Hi, I'd like you to design an electric wheelchair that the sitter drives with the head alone. It's for adults up to 100 kg who can't use their hands. Two rehab centres want to try it, so plan on five chairs a year while we learn. Parts and shop time should stay under 8,000 dollars a chair, and there's no money for tooling. Processes and suppliers are up to you.

It lives indoors, on smooth floors and on ramps of up to 5 degrees, with damp cleaning and the odd spilled drink. It has to get through a 750 mm clear doorway and turn on the spot within a 1.3 m circle, not counting the sitter's feet. I need at least 2.5 km/h and two hours on the level from a charge. It must run on 24 V and take our 3 A chargers, which have three-pin GX16 plugs. Two people lift it into a van, so keep it under 55 kg with batteries.

Driving shouldn't take more than 5 N from the head, and the sitter must be able to choose reverse without help. If the head drops back, the chair has to stop, even if the electronics have hung. A helper behind it must be able to stop it, and to push it when the batteries are flat. People lean on these things, so allow for 1,000 N down on the footrest, 760 N down on an armrest (both as in ISO 7176-8), 500 N backwards at the top of the backrest, and a 60 N knock on whatever stands beside the head.

## Design

The sitter weighs 100 kg and I aim for a chair of about 48 kg, so 148 kg has to climb 5 degrees. That takes 127 N against gravity and about 29 N of rolling drag (2 percent of the weight), 156 N in all. The other hard numbers are the 1.3 m circle, the 5 N at the head, and a stop that doesn't pass through software.

**Where the driven wheels go**

Two separately driven wheels turn a chair on the spot without a steering linkage. The question is where their axle lies. With drive at the rear and castors only in front, the axle must stay behind the sitter's mass, which is about 680 mm up. A 5 degree ramp moves its line back 60 mm, a start at 0.65 m/s² another 45, and a sitter who slides back 30. The front castor swivels would then be 578 mm ahead of the axle and 119 to the side. With a castor and its brake pedal pointing outward, 112 mm from the swivel, the circle is 1.40 m. That fails.

So the axle goes under the sitter, with castors in front and behind. The front swivels are now 443 mm ahead, and the same sum gives 1.14 m.

Six wheels on a rigid frame have their own fault. With the axle at the foot of a 5 degree ramp, the front castors stand 35 mm up and the drive tyres hang about 18 mm off the floor. Sprung drive wheels would cure that, but their grip would change with the sitter's weight. I hinge the chair instead. The base carries the front castors and the drives. The seat frame stands on the rear castors and on a hinge 110 mm ahead of the axle. Of a load over the axle, the hinge takes 410/520, and the drive tyres take 295/405 of that, so 57 percent lands on them whatever the sitter weighs. A 5 degree ramp bends the hinge by 3.9 degrees, and I allow 6 each way. At one end the seat frame's long tubes land on the base's rear tube; at the other its front beam meets two lugs on the base.

**Drive**

On 296 mm tyres, 50 rpm is 2.8 km/h. Two motors at 12 Nm push 162 N, just above the 156 needed; the 25 Nm peak covers starting. I buy 24 V worm gear motors with a spring brake and a freewheel handle. A chain stage would add sprockets, a tensioner and a guard, and a gearbox of our own makes no sense at five a year. The price is efficiency: 126 W at the tyres costs an estimated 350 W from the batteries. One motor type serves both sides, turned round.

Each wheel sits midway between two flange bearings on rails 118 mm apart, so the gearbox carries no body weight. About 430 N a wheel bends the 15 mm C45 axle to some 46 MPa at its weakest section, the hub bolt's hole. The gear head rides on the axle's keyed end, and three rubber bushes pass only its torque to a 6 mm plate. The frame closes round the wheel, so a tyre change means drawing the axle.

**Frame and seat**

The cost aim settles the base: S235 tube and flat bar, sawn, drilled and MIG welded, with laser-cut lugs. The main members are 40 mm high to give the bearings a seat. Wherever a bolt squeezes a square tube, a sleeve is welded in. The foot bar is 50 by 8 flat over a 264 mm gap; 1,000 N in the middle gives 66 Nm and 124 MPa, even with its ends free to turn. Sloping struts carry the castors' push from the foot frame up to posts on the base.

Seat tubes and backrest hoops are 19 by 3 mm 6061-T6. About 4.6 m of it saves 3.6 kg against steel. The tight bends are made soft and aged afterwards. At the backrest's foot, 500 N on a 525 mm lever, shared by four legs of 526 mm³ each, gives 125 MPa against a yield of about 240. Sleeves with cross screws join hoops and seat tubes, so the back comes off. The seat is two routed teak boards. Each armrest has a beech pad on a 30 by 12 steel flat; 760 N on the pad's rear end gives 161 MPa at the post. A 10 mm flat would reach about 232 of 235, which is too close.

**What the head pushes**

Switches in a headrest would give only full speed or none, and a tilt sensor worn on the head would drive the chair whenever the sitter looks round. I choose a lever: a fork whose crossbar is behind the head and whose prongs stand 180 mm apart beside it. Pressing back sets the speed, leaning on a prong steers. It swings on two crossed axes in plastic bushes, and contactless sensors read both.

A spring for each direction would leave a vague centre. Instead one spring presses a flat cup on the lever's tail against a plate with 37 N. Tipping the cup over its 15.5 mm rim takes 0.57 Nm, or 1.9 N at the crossbar 307 mm up. The fork's forward weight adds about 1.2 N, 0.2 of it for sections that withstand a knock. I expect 4.2 N at 8 degrees, which is full speed. A 5 mm aluminium gate stops the lever at 15 degrees, and two milled cheeks take a knock straight to the mounting plate.

At 11 degrees back a microswitch opens. It trips after 0.5 mm and bottoms at 1.0. A plain flag 20 mm from the pivot moves 0.35 mm a degree, so the last 4 degrees would add 1.4 mm and crush it. A cam with a 30 degree ramp moves it 0.22 mm a degree, then holds it at 0.9. Slots in the cheek let the switch be set on the bench.

Two insulated wire tips on the prongs sense touch while the chair stands: one arms it, the other chooses reverse for one move.

**Power and wiring**

Two hours at an estimated 130 W is 260 Wh. Two 12 V, 18 Ah lead-acid batteries hold 432 Wh nominal. A 33 Ah pair would add about 9 kg and bring the chair to 57, over the limit. The batteries can't lie low between the motors, because the freewheel handles reach to 38 mm from the centreline. They go on a folded steel tray under the seat, which raises the centre of mass.

The stop button, on the back of the head unit, and the over-travel switch are in series with the contactor coil and both brake coils. Opening either one, or pulling the head cable, cuts the drives and drops the brakes whatever the processor does. With these alone, a chair with a hung processor could start again when the head lifts. So a self-holding relay on the controller board follows them in the loop. Once it has dropped, only a fresh arming pulse closes it, and the pulse comes through a capacitor, so a stuck output can't give it. The model shows the controller and head boards bare; their circuits and software must be completed before release. Electronics sit in folded 5052 boxes; moulded ones would need tooling. Leads between seat and base hang in loops for the hinge. The lever's opening can't be sealed, so its box has a drain, the angle sensors in it are potted and the microswitch is sealed.

**Putting it together**

Base and seat frame are welded in fixtures, and the hinge eyes are reamed in line afterwards. Front castors, struts and rear boxes go on first, then wheels, axles and motors. The seat frame gets its rear castors, is lowered between the base's lugs and bolted. The seat and backrest follow, then the head unit, built and set on the bench, and the batteries last. Swapped angle sensors would exchange speed and steering, so the steering sensor has a plug of wider pitch, which doesn't fit the other's socket. The first test is with the wheels raised all the same.

**Against the brief**

- Doorway: met, 637 mm over the screw heads against 750.
- Turning circle: met, 1.14 m with a castor pointing straight out.
- Mass: 48 kg by estimate, to be weighed.
- Speed: met, 2.8 km/h at rated motor speed, where 2.5 is asked.
- 5 degree ramp with 100 kg: to be tested; at rated torque the sum leaves only 4 percent in hand.
- Two hours: to be tested.
- 24 V and charger: met in voltage, plug size and current, with a GX16 socket and a 5 A fuse. The chargers' pin order isn't known, and must be asked of the buyer before the socket is wired.
- Head force: 3.1 to 4.2 N on the crossbar by estimate, and about 3.6 N to steer 8 degrees at a prong's end, 239 mm up; to be tested.
- Reverse: a touch tip is there for it, but it isn't shown to work until the controller's software is written and tried.
- Stop when the head drops back: met in the planned circuit, and the self-holding relay keeps the loop open when the head lifts again; to be tried with the processor halted. A soft enough stop is missed, as said below.
- Helper's stop, pushing by hand: met, by the latching stop button in the same planned circuit and by the freewheel handles.
- Footrest, armrest and backrest loads: the sections above hold by calculation, the armrest's with the 12 mm flat; the welds and joints are to be tested.
- 60 N knock: on the crossbar the mast reaches about 115 MPa at its upper screw and holds. Beside the head the sections hold by calculation too. On a touch tip, 60 N on 41 mm of 4 mm spring wire is about 390 MPa; 2.5 mm wire would reach 1,600 and bend for good. The tip passes the knock on to the prong's screw hole, 139 mm back, where the 12 mm tube reaches about 113 MPa; a 10 mm one would reach about 244 of 240. The crossbar is 5 mm thick, for about 140 MPa at its own screw holes. At 3 mm, 60 N sideways at a prong's end, 111 mm ahead, would already bend it to about 200, just past the yield of 5052-H32. A knock on a tip's lower end, 143 mm from the prong's single M4 screw, puts up to 8.6 Nm on that screw's friction. Its grip must be worked out, or the prong pinned against turning.
- Damp cleaning and spilled drinks: to be tested.
- Cost: not costed; parts and shop time have yet to be priced against the 8,000 dollars. Stock tube, laser-cut and folded sheet, bought drives and the absence of tooling serve it.

Grip is the weak spot. I estimate that hard braking at 2 m/s² down 6 degrees, one more than the brief's ramp, needs a friction of 0.5 and leaves only about 20 N on the rear castors. So the controller slows the chair at 1 m/s² at most. That takes 300 N at the tyres instead of 448, a friction of about one third, and stops the chair from full speed in 0.3 m. It is to be tried on wet floors. No setting softens the stop when the safety loop opens, and the motors' worms, which hardly run backward, add to the spring brakes. A soft enough stop is missed there, whether the head or the helper opens the loop. A worm and a brake that together stop the chair below 2 m/s² and still hold it on 5 degrees must be chosen and tested. There are no wheel encoders, so the sitter corrects any drift.

The model that follows doesn't have that worm and brake yet, and this holds up its release.

design.py (build123d, millimetres) builds the pieces and their assembly, and ends with product, the parts list, where each made piece names the folder of its shop programs. Its other words: bodies: what moves as one, the first standing still; joins: how the copies of a body hold; joints: a tree, each at 0 in the pose drawn; stops: copies that meet at the end of a range; followers: pushed along until they touch; rolls: how it runs on the floor; springs: their two ends; cables: drawn only; order: each copy with the way it comes from, and how far; show: about six seconds of the product at work; along: threaded on before the wire is fixed; carries: the load of its use; yearly: how many are made in a year; spec: the ratings, loads, sizes and flows of such a product; drives: what moves each axis; tools: tool points with their payload. Part 1 of 4:

FILE: design.py
"""Head-steered electric wheelchair: two worm gear motors on the wheel axles, and a sprung head fork that commands them."""

from math import asin, atan2, cos, degrees, hypot, radians, sin, sqrt, tan

from build123d import *

# x across the chair, y to the rear, z up; the origin is on the floor under the middle of the drive axle.

SIDES = (-1, 1)  # left, right, seen from the front
CLEAR = {3: 3.4, 4: 4.5, 5: 5.5, 6: 6.6, 8: 9}  # clearance holes
TUBE, TUBE_WALL, TUBE_R = 25, 2, 3  # square steel tube
LEAD_IN = 0.3  # chamfer at the mouths of fits
M4_BLIND, M5_BLIND, M12_BLIND = (11, 14), (12, 15), (28, 34)  # depth of thread and of hole
BUSH_FLANGE = 1  # of the plastic plain bushes
BOLT_SLEEVE, BOLT_SLEEVE_WALL, BOLT_SLEEVE_PLAY = {6: 10, 8: 12}, 1.5, 0.2  # welded in and dressed flush where a bolt squeezes a square tube
SLEEVED = {d: outside + BOLT_SLEEVE_PLAY for d, outside in BOLT_SLEEVE.items()}
VENT = 4  # in closed welded tubes

# Base frame
BASE_W, BASE_FRONT, BASE_REAR = 630, -195, 235
BASE_Z, BASE_H = 128, 40
AXLE_Z = BASE_Z + BASE_H / 2
RAIL_W, RAIL_X = 40, 152  # inner rails
RAIL_OUT = RAIL_X + RAIL_W / 2
SIDE_IN = BASE_W / 2 - TUBE
AXLE_HOLE = 18

# Rocker: the seat frame stands on the rear castors and on a hinge before the axle, so the drive tyres carry over half of any load, on the level and at the foot of a ramp
ROCKER_Y, ROCK = -110, 6  # 6 degrees each way follow a ramp of 1 in 8
ROCKER_Z = round(BASE_Z + BASE_H - TUBE_R + (TUBE / 2 + TUBE_R + (BASE_REAR - TUBE_R - ROCKER_Y) * sin(radians(ROCK))) / cos(radians(ROCK)), 1)  # the chords stop on the rear tube
EYE_W, EYE_L, EYE_BORE, EYE_MOUTH, EYE_PLAY, EYE_BUSH_L, EYE_FLANGE = 35, 28, 14, 15, 0.5, 12, 20
JOURNAL_D, JOURNAL_BORE, JOURNAL_PLAY, JOURNAL_L = 12, 8.5, 0.03, EYE_L + 2 * (BUSH_FLANGE + EYE_PLAY)
EYE_X = RAIL_OUT - JOURNAL_L / 2
ROCKER_LUG_W, ROCKER_LUG_T, ROCKER_LUG_LAP = 32, 6, 25
CHORD_L, CHORD_SPLAY, CASTOR_POST_AT = 500, 7, 470  # the chords' ends are the rear bumpers

# Foot frame and struts
FOOT_FRONT, FOOT_T, FOOT_BAR_W = -486, 8, 50
CASTOR_X, CASTOR_Y, CASTOR_TURN = 119, -443, {-1: 60, 1: 35}
STRUT_X, STRUT_SLOPE, STRUT_BOLTS, STRUT_END = RAIL_OUT - TUBE / 2, 38, 295, 33
BLOCK_Y, BLOCK_L, BLOCK_T, BLOCK_TOP = -379, 50, 18, 200
STRUT_POST_TOP, LUG_W, LUG_T, LUG_DOWN, LUG_NOSE, LUG_R = 330, 30, 4, 66, (-16, 4), 4

# Seat: s runs to the rear from the top front edge, along the boards
SEAT_Y, SEAT_Z, SEAT_TILT = -193, 477, 5
SEAT_W, REAR_BOARD_W, BOARD_D, BOARD_T, BOARD_R, BOARD_EDGE, BOARD_GAP = 450, 435, 195, 20, 6, 3, 1
BOARD_L = BOARD_D - BOARD_GAP / 2
PIPE, PIPE_WALL, PIPE_R = 19, 3, 48  # aluminium tube and its bend radius
PLUG_L, PLUG_RIB, PLUG_RIB_PITCH, PLUG_GRIP = 12, 0.8, 3, 0.1  # the round plugs' ribs, as they sit in the bore
PIPE_Z = -BOARD_T - PIPE / 2
OUTER_X, INNER_X, OUTER_SPLAY, INNER_SPLAY = 194, 62, 1.5, 2.7
KNEE_S, KNEE_BEND, KNEE_LEG, KNEE_BOLT, KNEE_TUBE_S = -12, 62, 85, 26, 22
COPE_R, COPE_HORN = 9.6, 4  # the knee tube's ends: fish mouth, and how far short of the side tube's axis it ends
INNER_START, INNER_HOLE, SEAT_SCREW_S = 60, 7, 178
FRONT_BEAM_S, REAR_BEAM_S, REAR_BEAM_L = 140, 345, 430
FRONT_BEAM_Z, REAR_BEAM_Z = -BOARD_T - PIPE - BASE_H / 2, -BOARD_T - PIPE - TUBE / 2  # the front beam carries the armrests, and is of the base's tube
BOLT_BESIDE = 14  # the rear bolts pass beside the seat tubes, which bend most there
REAR_POST_X, REAR_POST_S, REAR_POST_TOP = 187, REAR_BEAM_S + TUBE, -44
REBATE_W, REBATE_H = 18, 4  # under the rear edge, for the tubes' bends
INSERT_PILOT, INSERT_DEPTH = 9.5, 15
SEAT_SCREW_HEAD, ARM_SCREW_HEAD = 11.2, 13.4  # countersinks for ISO 10642 M5 and M6
CLIP_W, CLIP_T, CLIP_FOOT, CLIP_WRAP, CLIP_TIP, CLIP_SCREW = 24, 1.5, 22, 150, 4, 14
WOOD_PILOT, WOOD_DEPTH = 2.8, 10

# Armrests
ARM_X, ARM_BOTTOM, ARM_TOP, ARM_SPLAY = 238, 322, 715, 8
PAD_W, PAD_T, PAD_FRONT, PAD_REAR, PAD_R, PAD_EDGE = 45, 14, -115, 165, 4, 2
ARM_PLATE_W, ARM_PLATE_T, ARM_PLATE_ENDS, PAD_SCREWS, PAD_SCREW_HEAD, PAD_SCREW_SINK = 30, 12, (-85, 115), (-70, 100), 8, 2  # the plate bears the armrest's load out to the pad's ends
STAY_X, STAY_W, STAY_T, STAY_Z, STAY_END = 236, 20, 4, 340, 11
SPACER_L, SPACER_EDGE = STAY_X - STAY_T / 2 - OUTER_X - PIPE / 2, 0.5

# Backrest
BACK_Y, JOINT_UP, JOINT_GAP = 230, 122, 1
OUTER_TOP, OUTER_R, INNER_TOP, INNER_R = 957, 85, 931, 66
SLEEVE_L, SLEEVE_SCREW, SLEEVE_BORE, SLEEVE_MOUTH, OUTER_SLEEVE, INNER_SLEEVE, SLEEVE_R = 115, 25, 19.3, 20, 23, 25, 2
LEG_HOLE, LEG_HOLE_UP = 4, 420  # in both legs of the inner hoop
BAR_L, BAR_H, BAR_T, BAR_Z, BAR_BOLT_X = 195, 25, 5, 935, 80
SADDLE_L, SADDLE_LOW, SADDLE_TOP, SADDLE_SCREW_X = 25, 926, 950, 91.5  # they key the head plate to the outer hoop
SADDLE_X = (BAR_L - SADDLE_L) / 2
HEAD_PLATE_T, HEAD_BAND, HEAD_UPPER, HEAD_TAB = 4, (922, 965), (100, 988), (50, 910)
HEAD_SCREWS, CHEEK_SCREW_Z = [(s * 25, 944) for s in SIDES], 980
HOOP_SCREWS = [s * x for x in (66, 88) for s in SIDES]

# Drive
TYRE_D, TYRE_W, RIM_D, RIM_W, RIM_IN = 296, 45, 208, 26, 186  # 12 x 1.75, ETRTO 47-203
WHEEL_X, HUB_L, HUB_D, HUB_FLANGE, HUB_FLANGE_Z, SPOKES, SPOKE_D = 231, 74, 26, 44, 22, 16, 2.4
AXLE_D, AXLE_SEAT, AXLE_PLAY, AXLE_EDGE, AXLE_IN, AXLE_OUT = 15, 14, 0.02, 0.8, 84, 296
HUB_BOLT_X, HUB_BOLT_HOLE = 201, 5.2
KEY_W, KEY_L, KEY_DEPTH, KEY_X = 5, 25, 3, 107  # DIN 6885
GROOVE_D, GROOVE_W, GROOVE_X = 13.4, 1.1, 87.8  # DIN 471 for a 14 shaft
UNIT_L, UNIT_W, UNIT_BOLTS, UNIT_T, UNIT_BOSS, UNIT_H, RING_D, RING_H, GRUB_Z = 67, 42, 53, 6.5, 37, 13, 22, 18.5, 15.75  # KFL002
GRUB_TURNS = (-45, 45)
MOTOR_PLATE_T, MOTOR_PLATE_R = 6, 10
MOTOR_FACE = RAIL_X - RAIL_W / 2 - MOTOR_PLATE_T
MOTOR_EARS, EAR_D, EAR_T = [(-26, -31), (26, -31), (0, 54)], 22, 10
MOUNT_D, MOUNT_CORE, MOUNT_L = 16, 10, 13  # the gear head rides on the axle; rubber bushes in its ears take only the torque
MOTOR_PLATE_THREADS = MOTOR_EARS + [(s * UNIT_BOLTS / 2, 0) for s in SIDES]
WORM_Y, WORM_Z, WORM_DIP, OUTPUT_D, OUTPUT_L = 30, 18, 7, 24, 36  # worm gear of size 030
CAN_D, PLANET_START, CAN_START, CAN_END, BRAKE_END = 44, 38, 50, 126, 146
LEVER_X, LEVER_DOWN, LEVER_HUB, LEVER_SWING = 56, 22, 14, 60

# Folded boxes
SHEET, SHEET_R, LID_PLAY, CLINCH_HOLE, LID_SCREW_DOWN = 2, 2, 0.3, 5.4, 12  # the lids' screws go into M4 clinch nuts
BOX_LOW, BOX_D, BOX_SKIRT = 130, 76, 22  # the two rear boxes; their corners and grommets are closed with sealant
CONTROL_X, CONTROL_W, CONTROL_H, CONTROL_BOLTS, CONTROL_LID_SCREWS = -25, 120, 138, (-65, 15), 40
POWER_X, POWER_W, POWER_H, POWER_BOLTS, POWER_LID_SCREWS = 131, 94, 122, (100, 124), 28
CONTROL_Z, POWER_Z = BOX_LOW + CONTROL_H / 2, BOX_LOW + POWER_H / 2
LAMP_AT, MOTOR_GROMMET_AT = (17, -19), (-30, -17)
LINK_AT, SUPPLY_AT, HEAD_SOCKET_AT = (-12, 58), (-34, 29), (16, 58)  # up and back on the side walls
POWER_LINK_AT = (LINK_AT[0] + CONTROL_Z - POWER_Z, LINK_AT[1])
GROMMET_HOLE, LAMP_HOLE, STOP_HOLE, SWITCH_HOLE, GLAND_HOLE = 16, 10.2, 16.2, 12.2, 12.2
HEAD_GX, CHARGE_GX, GX_PLAY = 20, 16, 0.2  # GX20 and GX16 sockets
PCB_W, PCB_H, PCB_T, PCB_Y, PCB_HOLES, PCB_HOLE, PCB_LOW, PCB_HIGH = 100, 66, 1.6, 29, (92, 58), 3.2, 10, 30
JST_PITCH = {"PH": 2, "XH": 2.5}  # the boards' two series of plugs; an XH plug is too large for a PH header
PCB_PLUGS = {"link": (-31, -27, "XH"), "right brake": (-16, -27, "XH"), "left brake": (-7, -27, "XH"), "lamp": (2, -27, "PH"), "head": (24, -27, "XH"), "driver": (0, 27, "XH")}
RELAY_AT, RELAY_TAB, RELAY_BLADES, FUSE_AT, FUSE_SCREWS, FUSE_STUDS = (-24, -32), 22, 16, (26, 10), 54, (28, 12)
SWITCH_AT, CHARGE_AT = (-22, 20), (20, 40)  # across and back on the power box's top, so that its lid carries no lead

POWER_LEAD, MOTOR_CABLE, BRAKE_CABLE, HEAD_CABLE, LEAD, TIP_LEAD = 4, 4, 2, 5.5, 1.6, 1.2  # cable diameters

# Batteries
BATTERY_L, BATTERY_W, BATTERY_H, BATTERY_S, BATTERY_Z, BATTERY_GAP = 181, 167, 77, 338, -147, 2
TRAY_W, TRAY_SKIRT, TRAY_LIP, TRAY_BOLTS = 2 * REAR_POST_X - TUBE - 1, 48, 16, (-165, -185)  # the skirts spring out to the uprights
TRAY_REAR = BATTERY_L / 2
TRAY_FRONT = TRAY_REAR + SHEET + SHEET_R
STRAP_X, STRAP_W, STRAP_T = 110, 25, 1.2
LINK_Y, LINK_FUSE_L, LINK_FUSE_H, LINK_FUSE_EAR = -112, 36, 14, 14  # the lead between the two batteries, and its fuse under the rear board

# Head unit: 3.1 N on the crossbar lift the fork out of its centre seat, 4.2 N are full speed; stick, gate and cheeks take a knock of 60 N straight to the head plate
SENSOR_W, SENSOR_L, SENSOR_D, SENSOR_Z, SENSOR_SKIRT, SENSOR_LID_SCREWS = 110, 116, 80, 917, 40, 42
SENSOR_FRONT = BACK_Y + PIPE / 2 + HEAD_PLATE_T
SENSOR_Y, PIVOT_Y = SENSOR_FRONT + SENSOR_L / 2, SENSOR_FRONT + 45
PIVOT_Z, SWING, FULL_SPEED, STOP_Z, DRAIN = 972, 15, 8, 975, 5
GATE_W, GATE_L, GATE_T, GATE_SCREWS, LEAD_X, LEAD_HOLE = 92, 76, 5, 36, 40, 6
GATE_Z = SENSOR_Z + SENSOR_D + SHEET
STICK_W, STICK_T, STICK_BOSS, STICK_TOP, STICK_BLEND = 8, 14, 18, 70, 3.5
STICK_TAIL, STICK_TAIL_W, STICK_THREAD = 15, 12, 10
PIN_D, PIN_L, BUSH_D, BUSH_L, END_PLAY = 6, 16, 8, 6, 0.15
SENSOR_PIN_L, SENSOR_PIN_PLAY, SENSOR_PIN_EDGE, FLAT_R, FLAT_L, MAGNET_D, MAGNET_T, MAGNET_GLUE = 18, 0.02, 0.3, 2.5, 6.5, 4, 2, 0.1
HALL_W, HALL_T, HALL_EAR_T, HALL_SCREWS = 16, 7, 3, 24
YOKE_IN, YOKE_OUT, YOKE_H, YOKE_WALL, YOKE_R, YOKE_EDGE, YOKE_GRUB_X = 16, 24, 16, 6, 3.5, 1, 21
CHEEK_T, CHEEK_BELOW, CHEEK_REAR, CHEEK_R = 11, 16, 34, 4
YOKE_FRONT = STICK_T / 2 + END_PLAY + BUSH_FLANGE
YOKE_BACK = YOKE_FRONT + CHEEK_T
STICK_GRUB_Y, STICK_GRUB_TURN, GRUB_L = 3.8, 40, 5  # the key passes over the yoke
CHEEK_IN, CHEEK_FRONT, CHEEK_TOP = YOKE_OUT + END_PLAY + BUSH_FLANGE, SENSOR_FRONT + SHEET - PIVOT_Y, SENSOR_Z + SENSOR_D - PIVOT_Z
CHEEK_X = CHEEK_IN + CHEEK_T / 2
# Centre seat: one spring presses a cup on the stick's tail flat against a plate with 37 N; any lean tips the cup onto its rim. Its bore and face are packed with damping grease
CENTRING_W, CENTRING_L, CENTRING_T, CENTRING_HOLE = 72, 60, 3, 24
CUP_D, CUP_T, CUP_HUB, CUP_L, CUP_BORE, CUP_EDGE = 32, 3, 12, 17, 6.1, 0.5
TAIL_D, TAIL_L, TAIL_WASHER_T, SPRING_WASHER_T = 6, 30, 1, 1.6  # ISO 7379 shoulder screw
SPRING_D, SPRING_WIRE, SPRING_COILS, SPRING_FREE = 16, 1.6, 5.5, 31.5
CUP_Z, SPRING_Z = -CHEEK_BELOW - CENTRING_T, SPRING_WASHER_T - STICK_TAIL - TAIL_WASHER_T - TAIL_L
SPRING_L, CUP_TRAVEL = round(CUP_Z - CUP_T - SPRING_Z, 1), round(CUP_Z - CUP_L - SPRING_Z, 1)
# Over-travel switch: the ramp of a greased cam on the yoke opens it when the fork is pressed 11 degrees back, and the cam's dwell keeps it open, short of the plunger's end, to beyond the stop
LIMIT_L, LIMIT_H, LIMIT_T, LIMIT_FOOT, LIMIT_SCREWS, LIMIT_PIN, LIMIT_FREE, LIMIT_TRAVEL, LIMIT_TAGS = 19.8, 10.2, 6.4, 2.9, 9.5, -2.5, 8.9, 1, (-8, 0.8, 8)
LIMIT_TRIP, LIMIT_SPARE, LIMIT_SLOT, LIMIT_SET, LIMIT_WASHER_T = 11, 0.1, 2.2, 1, 0.3  # spare: the plunger's travel that is left on the dwell; set: how far the slots let the switch slide
CAM_R, CAM_W, CAM_RAMP, CAM_CREST, CAM_DWELL, CAM_BLEND = 22, 4, 30, 14.5, 10, 0.5  # the crest stands so many degrees above the plunger
LIMIT_Y, LIMIT_Z = CAM_R + LIMIT_FREE - LIMIT_TRAVEL + LIMIT_SPARE, -LIMIT_PIN  # the plunger points at the pitch axis
HEAD_PCB_W, HEAD_PCB_H, HEAD_PCB_Y, HEAD_PCB_HOLES, HEAD_PCB_EYE = 96, 34, 48, (88, 26), 10  # the cable comes up through its middle
HEAD_PLUGS = {"cable": (23, 10, "PH"), "button": (-32, -8, "PH"), "limit": (-18, -8, "PH"), "roll": (17, -8, "XH"), "pitch": (31, -8, "PH"), "tips": (41, 1, "XH")}  # roll and pitch can't be swapped
CLAMP_UP, FOOT_LOW, FOOT_W, FOOT_D, FOOT_BELOW, FOOT_WAIST, FOOT_SLOT, FOOT_STEP, FOOT_TOP, SLOT_PLAY = 47, 20, 26, 16, 7, 7, 28, 42, 91, 0.1
CLAMP_Z = PIVOT_Z + CLAMP_UP
LEAN, CLAMP_HOLE, DOWEL_D, DOWEL_L, DOWEL_UP = 12, 5.1, 4, 24, 17  # the mast leans forward to the plane of the backrest, and a dowel keeps it there
MAST_W, MAST_T, MAST_TOP, MAST_SCREWS = 22, 6, 286, (50, 78)
FORK_UP, FORK_W, FORK_H, FORK_T, FORK_BEND, FORK_TAB, FORK_R, FORK_PIVOT, FORK_SCREWS = 268, 180, 22, 5, 7.5, 27, 6, 17, 11
PRONG_D, PRONG_WALL, PRONG_SEAT, PRONG_L, PRONG_PIVOT, PRONG_DIP = 12, 3, 8, 120, 14, 38
PRONG_EYE, PRONG_EYE_Z = 3, 12  # the tip's lead goes in from below
TIP_PLUG_L, TIP_COLLAR, TIP_EDGE, TIP_GLUE, TIP_D, TIP_IN, TIP_OUT, TIP_DROP, TIP_R = 12, 2, 0.5, 0.1, 4, 8, 6, 41, 8
TIP_END_D, TIP_END_L = 2.5, 7  # the inner end is turned down for the crimp
TIP_CAP_D, TIP_CAP_L, TIP_CAP_GRIP = 5.5, 20, 0.2
CRIMP_D, CRIMP_L, TIP_CONNECTOR_UP, TIP_CONNECTOR_L = 4, 12, 64, 24

# Front castor, 100 x 32 with brake
CASTOR_D, CASTOR_W, CASTOR_PL, CASTOR_PW, CASTOR_PT, CASTOR_HX, CASTOR_HY = 100, 32, 100, 85, 3, 80, 60
CASTOR_OFF, CASTOR_HUB, CASTOR_AXLE, CASTOR_T, CASTOR_RACE, CASTOR_RH = 38, 44, 10, 2.5, 64, 10
CASTOR_DROP = CASTOR_D / 2 - BASE_Z
PEDAL_X, PEDAL_Z = -58, -23
# Rear castor, 100 x 32 on an M12 stem
STEM_D, STEM_W, STEM_H, STEM_OFF, STEM_HEAD, STEM_CUP, STEM_KING, STEM_HUB, STEM_AXLE = 100, 32, 128, 36, 50, 5, 12, 36, 8
STEM_DROP = STEM_D / 2 - STEM_H
CASTOR_POST_L = ROCKER_Z - TUBE / 2 - STEM_H

X, Y, Z = Vector(1, 0, 0), Vector(0, 1, 0), Vector(0, 0, 1)
UP = (Align.CENTER, Align.CENTER, Align.MIN)
DOWN = (Align.CENTER, Align.CENTER, Align.MAX)


def sine(angle):
    return sin(radians(angle))


def cosine(angle):
    return cos(radians(angle))


def tangent(angle):
    return tan(radians(angle))


def at(point, z_dir, x_dir=None):
    """The place whose z points along z_dir."""
    return Plane(origin=point, z_dir=z_dir, x_dir=x_dir).location


def spot(place, x=0.0, y=0.0, z=0.0):
    """A point of a place, in the chair's frame."""
    return (place * Pos(x, y, z)).position


def way(place, x, y, z):
    """A direction of a place, in the chair's frame."""
    return spot(place, x, y, z) - place.position


# Places that several pieces share
SEAT = Pos(0, SEAT_Y, SEAT_Z) * Rot(-SEAT_TILT, 0, 0)
SEAT_UP, SEAT_BACK = way(SEAT, 0, 0, 1), way(SEAT, 0, 1, 0)
CORNER_S = (BACK_Y - SEAT_Y - PIPE_Z * sine(SEAT_TILT)) / cosine(SEAT_TILT)  # where the seat tubes turn up
CORNER_Z = spot(SEAT, 0, CORNER_S, PIPE_Z).Z
UPRIGHT_TOP = spot(SEAT, 0, FRONT_BEAM_S, FRONT_BEAM_Z - BASE_H / 2)
ROCKER = Vector(0, ROCKER_Y, ROCKER_Z)
NODDED = Pos(ROCKER) * Rot(ROCK, 0, 0) * Pos(-ROCKER) * SEAT  # the seat at its forward stop
UPRIGHT_FOOT = ROCKER + Z * EYE_W / 2
UPRIGHT_L, UPRIGHT_LEAN = (UPRIGHT_TOP - UPRIGHT_FOOT).length, (UPRIGHT_TOP - UPRIGHT_FOOT).get_angle(Z)
REAR_POST_END = (ROCKER_Z + TUBE / 2 - spot(SEAT, 0, REAR_POST_S, 0).Z) / cosine(SEAT_TILT)
ARM_Y = spot(SEAT, 0, FRONT_BEAM_S, FRONT_BEAM_Z).Y
ARM_POST_L = ARM_TOP - PAD_T - ARM_PLATE_T - ARM_BOTTOM
STRUT_WAY = Vector(0, cosine(STRUT_SLOPE), sine(STRUT_SLOPE))
STRUT_FOOT = Vector(0, BLOCK_Y, BLOCK_TOP - TUBE / 2 / cosine(STRUT_SLOPE))
STRUT_HEAD = STRUT_FOOT + STRUT_WAY * STRUT_BOLTS
STRUT_START = -BLOCK_L / 2 / cosine(STRUT_SLOPE)
KNEE_WAY = Vector(0, -cosine(KNEE_BEND), -sine(KNEE_BEND))
KNEE_HOLE = Vector(0, KNEE_S, 0) + KNEE_WAY * KNEE_BOLT
KNEE = spot(SEAT, 0, KNEE_HOLE.Y, KNEE_HOLE.Z + PIPE_Z)
STAY_ROOT = Vector(0, ARM_Y - TUBE / 2, STAY_Z)
STAY_L = (KNEE - STAY_ROOT).length
STAY_SLOPE = degrees(atan2(KNEE.Z - STAY_ROOT.Z, STAY_ROOT.Y - KNEE.Y))
INNER_ROLL = degrees(asin(sine(INNER_SPLAY) / cosine(SEAT_TILT)))
STUB_BACK = Vector(0, cosine(SEAT_TILT), sine(SEAT_TILT))  # the chair's y, seen from the seat
STUB_L = JOINT_UP - JOINT_GAP / 2
FRONT_BOLT_XS = [s * x for x in (INNER_X, OUTER_X) for s in SIDES]
REAR_BOLT_XS = [s * (x - BOLT_BESIDE) for x in (INNER_X, OUTER_X) for s in SIDES]
CLIP_S = KNEE_TUBE_S + PIPE / 2
GIMBAL = Pos(0, PIVOT_Y, PIVOT_Z)
FORK = Pos(0, PIVOT_Y, CLAMP_Z) * Rot(LEAN, 0, 0)
SENSOR_BOX = Pos(0, SENSOR_Y, SENSOR_Z)
CONTROL_BOX = at((CONTROL_X, BASE_REAR, CONTROL_Z), Y, -X)
POWER_BOX = at((POWER_X, BASE_REAR, POWER_Z), Y, -X)
TRAY = SEAT * Pos(0, BATTERY_S, BATTERY_Z - SHEET)
LINK_FUSE = SEAT * Pos(0, BATTERY_S + LINK_Y, -BOARD_T)
PRONG_WAY = Vector(0, -cosine(PRONG_DIP), -sine(PRONG_DIP))
PRONG_X = FORK_W / 2 + PRONG_D / 2
STICK_GRUB_WAY = Vector(cosine(STICK_GRUB_TURN), 0, sine(STICK_GRUB_TURN))
TIP_WAY = Vector(0, cosine(PRONG_DIP), sine(PRONG_DIP))  # straight down, seen from the prong
WINDOW = [2 * ((GATE_Z + GATE_T - PIVOT_Z) * tangent(SWING) + thick / 2 / cosine(SWING)) for thick in (STICK_W, STICK_T)]


def stub_way(splay):
    """A backrest leg's direction, seen from the seat."""
    return Vector(sine(splay), -cosine(splay) * sine(SEAT_TILT), cosine(splay) * cosine(SEAT_TILT))


def side_tube_points(side):
    knee, corner = Vector(0, KNEE_S, 0), Vector(0, CORNER_S, 0)
    return [knee + KNEE_WAY * KNEE_LEG, knee, corner, corner + stub_way(side * OUTER_SPLAY) * STUB_L]


def inner_tube_points():
    corner = Vector(0, CORNER_S, 0)
    return [Vector(0, INNER_START, 0), corner, corner + stub_way(0) * STUB_L]


def stub_hole(splay):
    return Vector(0, CORNER_S, 0) + stub_way(splay) * (JOINT_UP - SLEEVE_SCREW)


def leg_point(x, splay, along):
    """A point on the right leg of a hoop, from the seat tube's corner."""
    return Vector(x + along * sine(splay), 0, along * cosine(splay))


def hoop_points(x, splay, top):
    foot, corner = leg_point(x, splay, JOINT_UP + JOINT_GAP / 2), leg_point(x, splay, (top - CORNER_Z) / cosine(splay))
    return [Vector(-foot.X, 0, foot.Z), Vector(-corner.X, 0, corner.Z), corner, foot]


def hoop_holes(x, splay, along=JOINT_UP + SLEEVE_SCREW):
    hole = leg_point(x, splay, along)
    return [Vector(side * hole.X, 0, hole.Z) for side in SIDES]


def dowel_point(side):
    """From the clamp screw: in the stick, -1, and in the mast's foot, 1."""
    return Vector(0, side * sine(LEAN / 2), cosine(LEAN / 2)) * DOWEL_UP


def tip_points():
    bend = Vector(0, 0, TIP_COLLAR + TIP_OUT)
    return [Vector(0, 0, -TIP_PLUG_L - TIP_IN), bend, bend + TIP_WAY * TIP_DROP]


# ---------------------------------------------------------------- features that many pieces share


def box_section(w, h):
    with BuildSketch() as section:
        RectangleRounded(w, h, TUBE_R)
        RectangleRounded(w - 2 * TUBE_WALL, h - 2 * TUBE_WALL, TUBE_R - TUBE_WALL, mode=Mode.SUBTRACT)
    return section.sketch


def flat_section(w, h):
    with BuildSketch() as section:
        Rectangle(w, h)
    return section.sketch


def sawn(section, start, end, start_mitre=0.0, end_mitre=0.0):
    """A length of stock along z; a mitre moves the cut along z by its tangent times x."""
    with BuildPart() as stock:
        extrude(Plane.XY.offset(start - 50) * section, amount=end - start + 100)
        split(bisect_by=Plane((0, 0, start), z_dir=(-sine(start_mitre), 0, cosine(start_mitre))), keep=Keep.TOP)
        split(bisect_by=Plane((0, 0, end), z_dir=(-sine(end_mitre), 0, cosine(end_mitre))), keep=Keep.BOTTOM)
    return stock.part


def bent(points, radius, d, wall=0.0):
    """Tube or wire along the points, with a bend of one radius at each corner."""
    with BuildPart() as tube:
        with BuildLine() as path:
            last = points[0]
            for before, corner, after in zip(points, points[1:], points[2:]):
                into, out = (corner - before).normalized(), (after - corner).normalized()
                setback = radius * tangent(into.get_angle(out) / 2)
                Line(last, corner - into * setback)
                last = corner + out * setback
                TangentArc(corner - into * setback, last, tangent=into)
            Line(last, points[-1])
        with BuildSketch(Plane(points[0], z_dir=points[1] - points[0])):
            Circle(d / 2)
            if wall:
                Circle(d / 2 - wall, mode=Mode.SUBTRACT)
        sweep(path=path.line)
    return tube.part


def through(d, direction, points, length=60):
    """Holes through the piece that is being built, centred on the points."""
    with Locations(*[at(point, direction) for point in points]):
        Cylinder(d / 2, length, mode=Mode.SUBTRACT)


def blind(d, direction, points, depth):
    """Holes that start at the points and run along the direction."""
    with Locations(*[at(point, direction) for point in points]):
        Cylinder(d / 2, depth, align=UP, mode=Mode.SUBTRACT)


def blind_thread(d, direction, points, length, depth):
    blind(d, direction, points, length)
    blind({4: 3.3, 5: 4.2, 12: 10.2}[d], direction, points, depth)


def drilled(d, direction, points, depth):
    """Blind holes with the drill's point beyond the depth."""
    blind(d, direction, points, depth)
    with Locations(*[at(Vector(point) + direction * depth, direction) for point in points]):
        Cone(d / 2, 0, 0.3 * d, align=UP, mode=Mode.SUBTRACT)


def countersink(d, direction, points):
    with Locations(*[at(point, direction) for point in points]):
        Cone(d / 2, 0, d / 2, align=UP, mode=Mode.SUBTRACT)


def flange(reach, length, height, wall_length=None, t=SHEET, r=SHEET_R):
    """A flange folded up from a sheet on z = 0: its outer face at x = reach. Above the bend it may be longer, to close a corner."""
    with BuildPart() as fold:
        with BuildSketch(Plane.XZ):
            with Locations((reach - r - t, r + t)):
                Circle(r + t)
                Circle(r, mode=Mode.SUBTRACT)
                Rectangle(r + t, r + t, align=(Align.MIN, Align.MAX), mode=Mode.INTERSECT)
        extrude(amount=length / 2, both=True)
        with Locations((reach - t / 2, 0, r + t)):
            Box(t, wall_length or length, height - r - t, align=UP)
    return fold.part


def pan(w, h, depth, skirted):
    """An open box folded from one sheet. The two walls on the skirted axis are lower, to clear the lid's bends."""
    bend, corner = 2 * (SHEET + SHEET_R), 2 * SHEET + 0.6
    with BuildPart() as box:
        Box(w - bend, h - bend, SHEET, align=UP)
        for turn, axis, across, along in ((0, "x", w, h), (90, "y", h, w)):
            with PolarLocations(0, 2, start_angle=turn):
                add(flange(across / 2, along - bend, depth - SHEET_R * (axis == skirted), along - corner))
    return box.part


def lid(across, along, skirt, screws):
    """A lid on its back, with a skirt on each x side."""
    reach = across / 2 + LID_PLAY + SHEET
    with BuildPart() as cover:
        Box(2 * (reach - SHEET - SHEET_R), along, SHEET, align=UP)
        with PolarLocations(0, 2):
            add(flange(reach, along, skirt))
        through(CLEAR[4], X, [(0, s * screws, SHEET + LID_SCREW_DOWN) for s in SIDES], 3 * reach)
    return cover.part


# ---------------------------------------------------------------- welded base and seat frame


def make_front_tube():
    half = (BASE_W - TUBE) / 2
    with BuildPart() as tube:
        add(sawn(box_section(TUBE, BASE_H), -half, half, -45, 45))
    return tube.part


def make_rear_tube():
    with BuildPart() as tube:
        add(make_front_tube())
        through(SLEEVED[6], X, [(0, 0, x) for x in CONTROL_BOLTS + POWER_BOLTS])
    return tube.part


def make_side_rail():
    with BuildPart() as rail:
        add(sawn(box_section(TUBE, BASE_H), BASE_FRONT + TUBE / 2, BASE_REAR - TUBE / 2, -45, 45))
        through(AXLE_HOLE, X, [(0, 0, 0)])
        through(SLEEVED[6], X, [(0, 0, s * UNIT_BOLTS / 2) for s in SIDES])
    return rail.part


def make_inner_rail():
    with BuildPart() as rail:
        add(sawn(box_section(RAIL_W, BASE_H), BASE_FRONT + TUBE, BASE_REAR - TUBE))
        through(AXLE_HOLE, X, [(0, 0, 0)])
        through(SLEEVED[6], X, [(0, 0, s * UNIT_BOLTS / 2) for s in SIDES])
    return rail.part


def foot_rail_holes():
    return [(CASTOR_X + CASTOR_HX / 2 - RAIL_X, 0, CASTOR_Y + s * CASTOR_HY / 2 - FOOT_FRONT) for s in SIDES]


def make_foot_rail():
    with BuildPart() as rail:
        add(sawn(flat_section(RAIL_W, FOOT_T), 0, BASE_FRONT - FOOT_FRONT))
        through(CLEAR[8], Y, foot_rail_holes())
    return rail.part


def foot_bar_holes():
    return [(CASTOR_Y - CASTOR_HY / 2 - FOOT_FRONT - FOOT_BAR_W / 2, 0, s * (CASTOR_X - CASTOR_HX / 2)) for s in SIDES]


def make_foot_bar():
    half = RAIL_X - RAIL_W / 2
    with BuildPart() as bar:
        add(sawn(flat_section(FOOT_BAR_W, FOOT_T), -half, half))
        through(CLEAR[8], Y, foot_bar_holes())
    return bar.part


def make_strut_block():
    with BuildPart() as block:
        add(sawn(flat_section(BLOCK_L, BLOCK_T), 0, BLOCK_TOP - BASE_Z, 0, STRUT_SLOPE))
        through(8, Y, [(0, 0, STRUT_FOOT.Z - BASE_Z)])  # M8
    return block.part


def make_strut():
    with BuildPart() as strut:
        add(sawn(box_section(TUBE, TUBE), STRUT_START, STRUT_BOLTS + STRUT_END, STRUT_SLOPE))
        through(SLEEVED[8], Y, [(0, 0, 0), (0, 0, STRUT_BOLTS)])
    return strut.part


def make_strut_post():
    with BuildPart() as post:
        add(sawn(box_section(TUBE, TUBE), BASE_Z + BASE_H, STRUT_POST_TOP))
    return post.part


def make_strut_lug():
    """x is to the rear, y up. Its nose stops the front beam when the seat nods."""
    nose = [spot(NODDED, 0, FRONT_BEAM_S - TUBE / 2, FRONT_BEAM_Z + z) - STRUT_HEAD for z in LUG_NOSE]
    half = LUG_W / 2
    with BuildPart() as lug:
        with BuildSketch() as outline:
            Polygon((-half, -LUG_DOWN), (half, -LUG_DOWN), (half, -half), *[(point.Y, point.Z) for point in nose], (-half, half), align=None)
            fillet(outline.vertices(), LUG_R)
            Circle(CLEAR[8] / 2, mode=Mode.SUBTRACT)
        extrude(amount=LUG_T)
    return lug.part


def rocker_lug(lap):
    with BuildPart() as lug:
        with BuildSketch():
            Circle(ROCKER_LUG_W / 2)
            Rectangle(ROCKER_LUG_W, ROCKER_Z - BASE_Z - BASE_H + lap, align=(Align.CENTER, Align.MAX))
            Circle(CLEAR[8] / 2, mode=Mode.SUBTRACT)
        extrude(amount=ROCKER_LUG_T)
    return lug.part


def make_inner_lug():  # stands on the inner rail
    return rocker_lug(0)


def make_outer_lug():  # laps the inner rail's side
    return rocker_lug(ROCKER_LUG_LAP)


def make_rocker_eye():
    with BuildPart() as eye:
        Box(EYE_W, EYE_W, EYE_L)
        fillet(eye.edges().filter_by(Axis.Z), SLEEVE_R)
        Hole(EYE_BORE / 2)
        for s in SIDES:
            countersink(EYE_MOUTH, -Z * s, [(0, 0, s * EYE_L / 2)])
    return eye.part


def make_rocker_journal():  # clamped between the lugs
    with BuildPart() as journal:
        Cylinder((JOURNAL_D - JOURNAL_PLAY) / 2, JOURNAL_L, align=UP)
        chamfer(journal.edges().filter_by(GeomType.CIRCLE), LEAD_IN)
        Hole(JOURNAL_BORE / 2)
    return journal.part


def make_chord():
    with BuildPart() as chord:
        add(sawn(box_section(TUBE, TUBE), 0, CHORD_L, CHORD_SPLAY))
    return chord.part


def make_castor_post():
    with BuildPart() as post:
        add(sawn(flat_section(TUBE, TUBE), 0, CASTOR_POST_L))
        blind_thread(12, Z, [(0, 0, 0)], *M12_BLIND)
    return post.part


def make_front_upright():
    with BuildPart() as upright:
        add(sawn(box_section(TUBE, TUBE), 0, UPRIGHT_L, UPRIGHT_LEAN, UPRIGHT_LEAN - SEAT_TILT))
        blind(VENT, -Y, [(0, TUBE / 2, UPRIGHT_L / 2)], TUBE / 2)  # in the side, where the tube bends least
    return upright.part


def make_rear_upright():
    with BuildPart() as upright:
        add(sawn(box_section(TUBE, TUBE), REAR_POST_END, REAR_POST_TOP, SEAT_TILT))
        through(SLEEVED[6], Y, [(0, 0, z) for z in TRAY_BOLTS])
    return upright.part


def beam(half, height, bolts):
    with BuildPart() as tube:
        add(sawn(box_section(TUBE, height), -half, half))
        through(SLEEVED[6], Y, [(0, 0, x) for x in bolts])
    return tube.part


def make_front_beam():
    return beam(ARM_X - TUBE / 2, BASE_H, FRONT_BOLT_XS)


def make_rear_beam():
    return beam(REAR_BEAM_L / 2, TUBE, REAR_BOLT_XS)


def bolt_sleeve(bolt, length=TUBE):
    with BuildPart() as sleeve:
        Cylinder(BOLT_SLEEVE[bolt] / 2, length)
        Hole(BOLT_SLEEVE[bolt] / 2 - BOLT_SLEEVE_WALL)
    return sleeve.part


def make_frame_sleeve():
    return bolt_sleeve(6)


def make_rail_sleeve():
    return bolt_sleeve(6, RAIL_W)


def make_strut_sleeve():
    return bolt_sleeve(8)


def make_arm_post():
    with BuildPart() as post:
        add(sawn(box_section(TUBE, TUBE), 0, ARM_POST_L))
    return post.part


def make_arm_plate():
    with BuildPart() as plate:
        add(sawn(flat_section(ARM_PLATE_W, ARM_PLATE_T), *ARM_PLATE_ENDS))
        through(6, Y, [(0, 0, 0)])  # M6
        through(CLEAR[4], Y, [(0, 0, z) for z in PAD_SCREWS])
        countersink(PAD_SCREW_HEAD + 2 * PAD_SCREW_SINK, Y, [(0, -ARM_PLATE_T / 2, z) for z in PAD_SCREWS])
    return plate.part


def make_arm_stay():
    with BuildPart() as stay:
        add(sawn(flat_section(STAY_W, STAY_T), 0, STAY_L + STAY_END, -STAY_SLOPE))
        through(CLEAR[6], Y, [(0, 0, STAY_L)])
    return stay.part


# ---------------------------------------------------------------- drive


def make_motor_plate():
    with BuildPart() as plate:
        with BuildSketch() as outline:
            side, low, top = MOTOR_EARS[1][0] + MOTOR_PLATE_R, MOTOR_EARS[1][1] - MOTOR_PLATE_R, MOTOR_EARS[2][1] + MOTOR_PLATE_R
            Polygon((-side, low), (side, low), (side, MOTOR_PLATE_R), (MOTOR_PLATE_R, top), (-MOTOR_PLATE_R, top), (-side, MOTOR_PLATE_R), align=None)
            fillet(outline.vertices(), MOTOR_PLATE_R)
            Circle(AXLE_HOLE / 2, mode=Mode.SUBTRACT)
        extrude(amount=MOTOR_PLATE_T)
        through(6, Z, MOTOR_PLATE_THREADS)  # M6
    return plate.part


def make_axle():
    """z = 0 is the inner end."""
    seat, journal, shoulder = (AXLE_SEAT - AXLE_PLAY) / 2, (AXLE_D - AXLE_PLAY) / 2, MOTOR_FACE - AXLE_IN
    with BuildPart() as axle:
        with BuildSketch(Plane.XZ):
            Polygon((0, 0), (seat, 0), (seat, shoulder), (journal, shoulder + journal - seat), (journal, AXLE_OUT - AXLE_IN), (0, AXLE_OUT - AXLE_IN), align=None)
            with Locations((GROOVE_D / 2, GROOVE_X - AXLE_IN)):
                Rectangle(AXLE_D, GROOVE_W, align=(Align.MIN, Align.MIN), mode=Mode.SUBTRACT)
        revolve(axis=Axis.Z)
        ends = axle.edges().filter_by(GeomType.CIRCLE).sort_by(Axis.Z)
        chamfer([ends[0], ends[-1]], AXLE_EDGE)
        with BuildSketch(Plane((AXLE_SEAT / 2 - KEY_DEPTH, 0, KEY_X - AXLE_IN), x_dir=Z, z_dir=X)):
            SlotOverall(KEY_L, KEY_W)
        extrude(amount=KEY_W, mode=Mode.SUBTRACT)
        through(HUB_BOLT_HOLE, X, [(0, 0, HUB_BOLT_X - AXLE_IN)])
    return axle.part


def make_wheel():
    with BuildPart() as wheel:
        Cylinder(HUB_D / 2, HUB_L)
        chamfer(wheel.edges().filter_by(GeomType.CIRCLE), 2)
        with Locations(*[(0, 0, s * HUB_FLANGE_Z) for s in SIDES]):
            Cylinder(HUB_FLANGE / 2, 4)
        with BuildSketch(Plane.XZ):
            Polygon((RIM_IN / 2, -6), (RIM_IN / 2 + 4, -RIM_W / 2), (RIM_D / 2, -RIM_W / 2), (RIM_D / 2, RIM_W / 2), (RIM_IN / 2 + 4, RIM_W / 2), (RIM_IN / 2, 6), align=None)
        revolve(axis=Axis.Z)
        for k in range(SPOKES):  # leading and trailing, from each flange in turn
            turn, side, lead = 360 * k / SPOKES, SIDES[k % 2], 30 * SIDES[k // 2 % 2]
            root = Vector(cosine(turn + lead), sine(turn + lead)) * (HUB_FLANGE / 2 - 4) + Z * side * HUB_FLANGE_Z
            nipple = Vector(cosine(turn), sine(turn)) * (RIM_IN / 2 + 2) + Z * side * 2
            with Locations(at(root, nipple - root)):
                Cylinder(SPOKE_D / 2, (nipple - root).length, align=UP)
        Hole(AXLE_D / 2 + 0.01, HUB_L)
        through(HUB_BOLT_HOLE, X, [(0, 0, HUB_BOLT_X - WHEEL_X)], HUB_D + 2)
    return wheel.part


def make_tyre():
    with BuildPart() as tyre:
        with BuildSketch(Plane.XZ):
            with Locations(((TYRE_D - TYRE_W) / 2, 0)):
                Circle(TYRE_W / 2)
                with PolarLocations(TYRE_W / 2, 4, start_angle=-45, angular_range=120):  # tread grooves
                    Rectangle(3, 2, mode=Mode.SUBTRACT)
            with Locations((RIM_D / 2, 0)):
                Rectangle(8, RIM_W - 2, align=(Align.MIN, Align.CENTER))  # beads
            Rectangle(RIM_D, TYRE_D, mode=Mode.SUBTRACT)
        revolve(axis=Axis.Z)
    return tyre.part


def make_bearing_housing():
    with BuildPart() as housing:
        with BuildSketch():
            Circle(UNIT_W / 2)
            SlotOverall(UNIT_L, UNIT_L - UNIT_BOLTS)
            Polygon((-UNIT_BOLTS / 2 - 3, -6), (-10, -18), (10, -18), (UNIT_BOLTS / 2 + 3, -6), (UNIT_BOLTS / 2 + 3, 6), (10, 18), (-10, 18), (-UNIT_BOLTS / 2 - 3, 6), align=None)
        extrude(amount=UNIT_T)
        Cylinder(UNIT_BOSS / 2, UNIT_H, align=UP)
        chamfer(housing.edges().group_by(Axis.Z)[-1], 1)
        through(RING_D + 0.1, Z, [(0, 0)])
        through(7, Z, [(s * UNIT_BOLTS / 2, 0) for s in SIDES])
    return housing.part


def grub_place(turn, radius):
    return Pos(0, 0, GRUB_Z) * Rot(0, 0, turn) * at((radius, 0, 0), X)


def make_bearing_ring():
    with BuildPart() as ring:
        with Locations((0, 0, 1)):
            Cylinder(RING_D / 2, RING_H - 1, align=UP)
        through(AXLE_D, Z, [(0, 0)])
        chamfer(ring.edges().filter_by(GeomType.CIRCLE), 0.3)
        with Locations(*[grub_place(turn, 0) for turn in GRUB_TURNS]):
            Cylinder(2, RING_D, align=UP, mode=Mode.SUBTRACT)  # M4
    return ring.part


def on_worm(x, down=0.0):
    """On the worm's axis, or below it; z runs toward the can, y up."""
    return Rot(0, 0, WORM_DIP) * at((x, WORM_Y - down, WORM_Z), -X, Z)


def make_gear_head():
    """z = 0 is the motor plate's face; the can lies along -x."""
    gap = (MOUNT_L - EAR_T) / 2
    with BuildPart() as head:
        with Locations((0, 0, 3)):
            Cylinder(29, 30, align=UP)  # worm wheel case
        fillet(head.edges().group_by(Axis.Z)[-1], 3)
        with Locations((0, 0, 3)):
            Cylinder(17, OUTPUT_L - 3, align=UP)  # bearing and seal
        with Locations(on_worm(66)):
            Cylinder(12.5, 100, align=UP)  # worm barrel
        with BuildSketch(Plane(on_worm(66))):
            RegularPolygon(8, 6, major_radius=False)  # thrust screw's lock nut
        extrude(amount=-6)
        with Locations(on_worm(12 - PLANET_START)):
            Cone(13, CAN_D / 2, 12, align=UP)
        with Locations(on_worm(-PLANET_START)):
            Cylinder(CAN_D / 2, CAN_START - PLANET_START, align=UP)  # planetary stage
        with Locations(on_worm(30), on_worm(40)):
            Cylinder(14.5, 3)  # ribs
        with Locations(on_worm(LEVER_X - LEVER_HUB / 2, LEVER_DOWN)):
            Cylinder(10, 28, align=UP)  # the cam that lifts the worm out of mesh
            Cylinder(4.05, 11, align=UP, mode=Mode.SUBTRACT)
        for x, y in MOTOR_EARS:
            with Locations((x, y, gap)):
                Cylinder(EAR_D / 2, EAR_T, align=UP)
            with Locations(Pos(0, 0, 4) * Rot(0, 0, degrees(atan2(y, x)))):
                Box(hypot(x, y), 14, EAR_T - 4, align=(Align.MIN, Align.CENTER, Align.MIN))
        blind(MOUNT_D, Z, MOTOR_EARS, MOUNT_L)
        through(OUTPUT_D + 0.1, Z, [(0, 0)], 100)
    return head.part


def make_mount_rubber():
    with BuildPart() as rubber:
        Cylinder(MOUNT_D / 2, EAR_T)
        Hole(MOUNT_CORE / 2)
    return rubber.part


def make_mount_core():
    with BuildPart() as core:
        Cylinder(MOUNT_CORE / 2, MOUNT_L)
        Hole(CLEAR[6] / 2)
    return core.part

def make_motor_can():
    with BuildPart() as can:
        with Locations(on_worm(-CAN_START)):
            Cylinder(CAN_D / 2, CAN_END - CAN_START, align=UP)
        chamfer(can.edges().filter_by(GeomType.CIRCLE), 0.8)
    return can.part


def make_motor_brake():
    with BuildPart() as cap:
        with Locations(on_worm(-CAN_END)):
            Cylinder(CAN_D / 2 - 1, BRAKE_END - CAN_END, align=UP)
        fillet(cap.edges().filter_by(GeomType.CIRCLE).sort_by(Axis.X)[0], 4)
        with Locations(on_worm(-CAN_END)):
            Cylinder(CAN_D / 2 + 1, 3, align=UP)  # flange
        with Locations(on_worm(-BRAKE_END)):
            Cone(9, 7, 5, align=UP)  # rear bearing boss
    return cap.part


def make_motor_lever():
    """z is its cam's axis; the handle stands along x."""
    with BuildPart() as lever:
        with BuildSketch():
            Polygon((0, 0), (0, 4), (14, 4), (14, 5.5), (52, 5.5), (57, 3), (70, 3), (70, 0), align=None)
        revolve(axis=Axis.X)
        Cylinder(LEVER_HUB / 2, LEVER_HUB - 0.4)
        Cylinder(4, LEVER_HUB / 2 + 10, align=UP)
    return lever.part


def make_motor_output():
    with BuildPart() as output:
        Cylinder(OUTPUT_D / 2, OUTPUT_L, align=UP)
        through(AXLE_SEAT, Z, [(0, 0)], 100)
        chamfer(output.edges().filter_by(GeomType.CIRCLE), 0.3)
        Box(AXLE_SEAT / 2 + 2.3, KEY_W + 0.02, OUTPUT_L, align=(Align.MIN, Align.CENTER, Align.MIN), mode=Mode.SUBTRACT)
    return output.part


def make_key():
    with BuildPart() as key:
        with BuildSketch():
            SlotOverall(KEY_L, KEY_W)
        extrude(amount=KEY_W)
        chamfer(key.edges().group_by(Axis.Z)[0] + key.edges().group_by(Axis.Z)[-1], 0.3)
    return key.part


def make_circlip():
    inner, lug, gap = GROOVE_D / 2, 3.5, 3.4
    with BuildPart() as ring:
        with BuildSketch():
            with Locations((0, 0.4)):
                Circle(inner + 1.7)
            with Locations(*[(s * gap, -0.6 * inner) for s in SIDES]):
                Rectangle(gap, inner + lug, align=(Align.CENTER, Align.MAX))
            Circle(inner + lug, mode=Mode.INTERSECT)
            Circle(inner, mode=Mode.SUBTRACT)
            Rectangle(gap, inner + 2 * lug, align=(Align.CENTER, Align.MAX), mode=Mode.SUBTRACT)
            with Locations(*[(s * gap, -inner - 1.1) for s in SIDES]):
                Circle(0.85, mode=Mode.SUBTRACT)
        extrude(amount=1)
    return ring.part


# ---------------------------------------------------------------- castors


def make_castor_plate():
    floor = CASTOR_PT + CASTOR_RH + CASTOR_T
    with BuildPart() as plate:
        Box(CASTOR_PL, CASTOR_PW, CASTOR_PT, align=DOWN)
        fillet(plate.edges().filter_by(Axis.Z), 2.5 * CASTOR_PT)
        with GridLocations(CASTOR_HX, CASTOR_HY, 2, 2):
            Hole(CLEAR[8] / 2)
        with Locations((0, 0, -CASTOR_PT)):  # upper ball race
            Cone(0.36 * CASTOR_RACE, 0.46 * CASTOR_RACE, 0.45 * CASTOR_RH, rotation=(180, 0, 0), align=UP)
        Cylinder(CASTOR_AXLE / 2 + 1, floor + 0.2, align=DOWN)  # king pin, riveted under the fork
        with Locations((0, 0, -floor - 0.2)):
            Cone(0.8 * CASTOR_AXLE + 1, 0.6 * CASTOR_AXLE, 0.3 * CASTOR_AXLE, rotation=(180, 0, 0), align=UP)
        Cylinder(0.8 * CASTOR_AXLE, CASTOR_PT, mode=Mode.SUBTRACT)
    return plate.part


def make_castor_fork():
    top = -CASTOR_PT - CASTOR_RH
    with BuildPart() as fork:
        with BuildSketch(Plane.YZ):  # bent sheet: a crown and two legs
            with Locations((0, top - BASE_Z)):
                RectangleRounded(CASTOR_HUB + 2 * CASTOR_T, 2 * BASE_Z, 2.5 * CASTOR_T)
                RectangleRounded(CASTOR_HUB, 2 * BASE_Z - 2 * CASTOR_T, 1.5 * CASTOR_T, mode=Mode.SUBTRACT)
        extrude(amount=2 * CASTOR_D, both=True)
        with BuildSketch(Plane.XZ):
            with Locations((-CASTOR_OFF, CASTOR_DROP)):
                Circle(1.3 * CASTOR_AXLE)
            with Locations((0, top - CASTOR_RH / 2)):
                Rectangle(CASTOR_RACE, CASTOR_RH)
            with Locations((PEDAL_X, PEDAL_Z)):
                Circle(5)
            make_hull()
        extrude(amount=CASTOR_D, both=True, mode=Mode.INTERSECT)
        with Locations((-CASTOR_RACE / 2 - CASTOR_D, 0, top)):  # the crown is open above the pedal
            Box(2 * CASTOR_D, CASTOR_HUB, 6 * CASTOR_T, mode=Mode.SUBTRACT)
        with Locations((0, 0, top)):  # lower ball race
            Cone(CASTOR_RACE / 2, 0.46 * CASTOR_RACE, 0.5 * CASTOR_RH, align=UP)
            Cylinder(CASTOR_AXLE / 2 + 1.1, 3 * CASTOR_RH, mode=Mode.SUBTRACT)
        with Locations(at((-CASTOR_OFF, 0, CASTOR_DROP), Y)):
            Cylinder(CASTOR_AXLE / 2, CASTOR_HUB + 2 * CASTOR_T + 1.6 * CASTOR_AXLE)
        for side in SIDES:  # bolt head and nut
            with BuildSketch(Plane((-CASTOR_OFF, side * (CASTOR_HUB / 2 + CASTOR_T), CASTOR_DROP), X, Y * side)):
                RegularPolygon(0.8 * CASTOR_AXLE, 6, major_radius=False)
            extrude(amount=0.65 * CASTOR_AXLE)
        with Locations(at((PEDAL_X, 0, PEDAL_Z), Y)):
            Cylinder(2.5, CASTOR_HUB + 2 * CASTOR_T + 2)  # the pedal's rivet
    return fork.part


def make_castor_wheel():
    with BuildPart() as wheel:
        with Locations(at((-CASTOR_OFF, 0, CASTOR_DROP), Y)):
            Cylinder(CASTOR_D / 2, CASTOR_W)
            fillet(wheel.edges().filter_by(GeomType.CIRCLE), 0.16 * CASTOR_W)
            with Locations(*[(0, 0, side * CASTOR_W / 2) for side in SIDES]):
                Cylinder(0.38 * CASTOR_D, 0.06 * CASTOR_W, mode=Mode.SUBTRACT)  # the rim lies in from the tread
                Cylinder(0.33 * CASTOR_D, 0.6 * CASTOR_W, mode=Mode.SUBTRACT)
            Cylinder(0.9 * CASTOR_AXLE + 2, CASTOR_HUB - 0.4)
            Cylinder(CASTOR_AXLE / 2 + 0.1, CASTOR_HUB, mode=Mode.SUBTRACT)
    return wheel.part


def make_castor_pedal():
    with BuildPart() as pedal:
        with BuildSketch(Plane.XZ):
            with Locations((PEDAL_X, PEDAL_Z)):
                Circle(4)
                Polygon((0, 4), (-18, -0.7), (-54, -8.7), (-54, -11.3), (-18, -3.3), (0, -4), align=None)
                Circle(2.6, mode=Mode.SUBTRACT)
        extrude(amount=CASTOR_HUB / 2 - 0.4, both=True)
    return pedal.part


def make_rear_castor_head():
    with BuildPart() as head:
        Cylinder(STEM_HEAD / 2, STEM_CUP, align=DOWN)
        fillet(head.edges().sort_by(Axis.Z)[-1], STEM_CUP / 2)
        Cylinder(STEM_KING / 2, STEM_CUP + CASTOR_T + 2.4, align=DOWN)
        with Locations((0, 0, -STEM_CUP - CASTOR_T - 0.4)):
            Cylinder(STEM_KING / 2 + 2.5, 2, align=DOWN)  # the king pin's riveted end
        Cylinder(6, 25, align=UP)  # M12 x 25
        chamfer(head.edges().sort_by(Axis.Z)[-1], 1)
    return head.part


def make_rear_castor_fork():
    top = -STEM_CUP - 0.2
    with BuildPart() as fork:
        with BuildSketch(Plane.XY.offset(top)):
            Circle(STEM_HEAD / 2)
            Rectangle(0.7 * STEM_HEAD, STEM_HUB + 2 * CASTOR_T)
            Circle(STEM_KING / 2 + 0.1, mode=Mode.SUBTRACT)
        extrude(amount=-CASTOR_T)
        for side in SIDES:  # the legs trail back to the axle
            with BuildSketch(Plane.XZ.offset(side * (STEM_HUB + CASTOR_T) / 2)):
                with Locations((0, top - CASTOR_T / 2)):
                    Rectangle(0.7 * STEM_HEAD, CASTOR_T)
                with Locations((STEM_OFF, STEM_DROP)):
                    Circle(1.3 * STEM_AXLE)
                make_hull()
            extrude(amount=CASTOR_T / 2, both=True)
            with Locations(at((STEM_OFF, side * (STEM_HUB / 2 + CASTOR_T), STEM_DROP), Y * side)):
                Cylinder(0.85 * STEM_AXLE, 0.4 * STEM_AXLE, align=UP)
        with Locations(at((STEM_OFF, 0, STEM_DROP), Y)):
            Cylinder(STEM_AXLE / 2, STEM_HUB + 2 * CASTOR_T)
    return fork.part


def make_rear_castor_wheel():
    with BuildPart() as wheel:
        with Locations(at((STEM_OFF, 0, STEM_DROP), Y)):
            Cylinder(STEM_D / 2, STEM_W)
            fillet(wheel.edges().filter_by(GeomType.CIRCLE), 0.2 * STEM_W)
            Cylinder(0.37 * STEM_D, STEM_W, mode=Mode.SUBTRACT)
            Cylinder(0.37 * STEM_D, STEM_W / 2)  # web
            Cylinder(1.15 * STEM_AXLE, STEM_HUB - 0.4)
            Cylinder(STEM_AXLE / 2 + 0.1, STEM_HUB, mode=Mode.SUBTRACT)
    return wheel.part


# ---------------------------------------------------------------- seat, armrests and backrest


def make_right_seat_tube():
    """In the seat's directions, from the tube's own axis."""
    with BuildPart() as tube:
        add(bent(side_tube_points(1), PIPE_R, PIPE, PIPE_WALL))
        through(CLEAR[6], X, [KNEE_HOLE], 30)
        through(CLEAR[6], Z, [(0, FRONT_BEAM_S, 0)], 30)
        through(CLEAR[5], STUB_BACK, [stub_hole(OUTER_SPLAY)], 30)
    return tube.part


def make_left_seat_tube():
    with BuildPart() as tube:
        add(mirror(make_right_seat_tube(), about=Plane.YZ, mode=Mode.PRIVATE))
    return tube.part


def make_inner_seat_tube():
    with BuildPart() as tube:
        add(bent(inner_tube_points(), PIPE_R, PIPE, PIPE_WALL))
        through(INNER_HOLE, Z, [(0, s, 0) for s in (FRONT_BEAM_S, SEAT_SCREW_S)], 30)
        through(CLEAR[5], STUB_BACK, [stub_hole(0)], 30)
    return tube.part


def make_knee_tube():
    with BuildPart() as tube:
        with BuildSketch(Plane.YZ):
            Circle(PIPE / 2)
            Circle(PIPE / 2 - PIPE_WALL, mode=Mode.SUBTRACT)
        extrude(amount=OUTER_X - COPE_HORN, both=True)
        through(2 * COPE_R, Z, [(s * OUTER_X, 0, 0) for s in SIDES])
    return tube.part


def seat_board(width):
    """The top lies on z = 0, the front edge on y = 0."""
    with BuildPart() as board:
        with BuildSketch():
            RectangleRounded(width, BOARD_L, BOARD_R, align=(Align.CENTER, Align.MIN))
        extrude(amount=-BOARD_T)
        fillet(board.edges().group_by(Axis.Z)[0] + board.edges().group_by(Axis.Z)[-1], BOARD_EDGE)
    return board.part


REAR_BOARD_S = BOARD_D + BOARD_GAP / 2
CLIP_SCREW_S = CLIP_S + CLIP_SCREW
FUSE_SCREW_S = BATTERY_S + LINK_Y - LINK_FUSE_EAR


def make_front_board():
    with BuildPart() as board:
        add(seat_board(SEAT_W))
        blind(INSERT_PILOT, Z, [(x, FRONT_BEAM_S, -BOARD_T) for x in FRONT_BOLT_XS], INSERT_DEPTH)
        blind(WOOD_PILOT, Z, [(0, CLIP_SCREW_S, -BOARD_T)], INSERT_DEPTH)
        through(CLEAR[5], Z, [(s * INNER_X, SEAT_SCREW_S) for s in SIDES])
        countersink(SEAT_SCREW_HEAD, -Z, [(s * INNER_X, SEAT_SCREW_S) for s in SIDES])
    return board.part


def make_rear_board():
    with BuildPart() as board:
        add(seat_board(REAR_BOARD_W))
        with Locations((0, BOARD_L, -BOARD_T)):
            Box(SEAT_W, 2 * REBATE_W, 2 * REBATE_H, mode=Mode.SUBTRACT)
        blind(INSERT_PILOT, Z, [(x, REAR_BEAM_S - REAR_BOARD_S, -BOARD_T) for x in REAR_BOLT_XS], INSERT_DEPTH)
        blind(WOOD_PILOT, Z, [(0, FUSE_SCREW_S - REAR_BOARD_S, -BOARD_T)], INSERT_DEPTH)
    return board.part
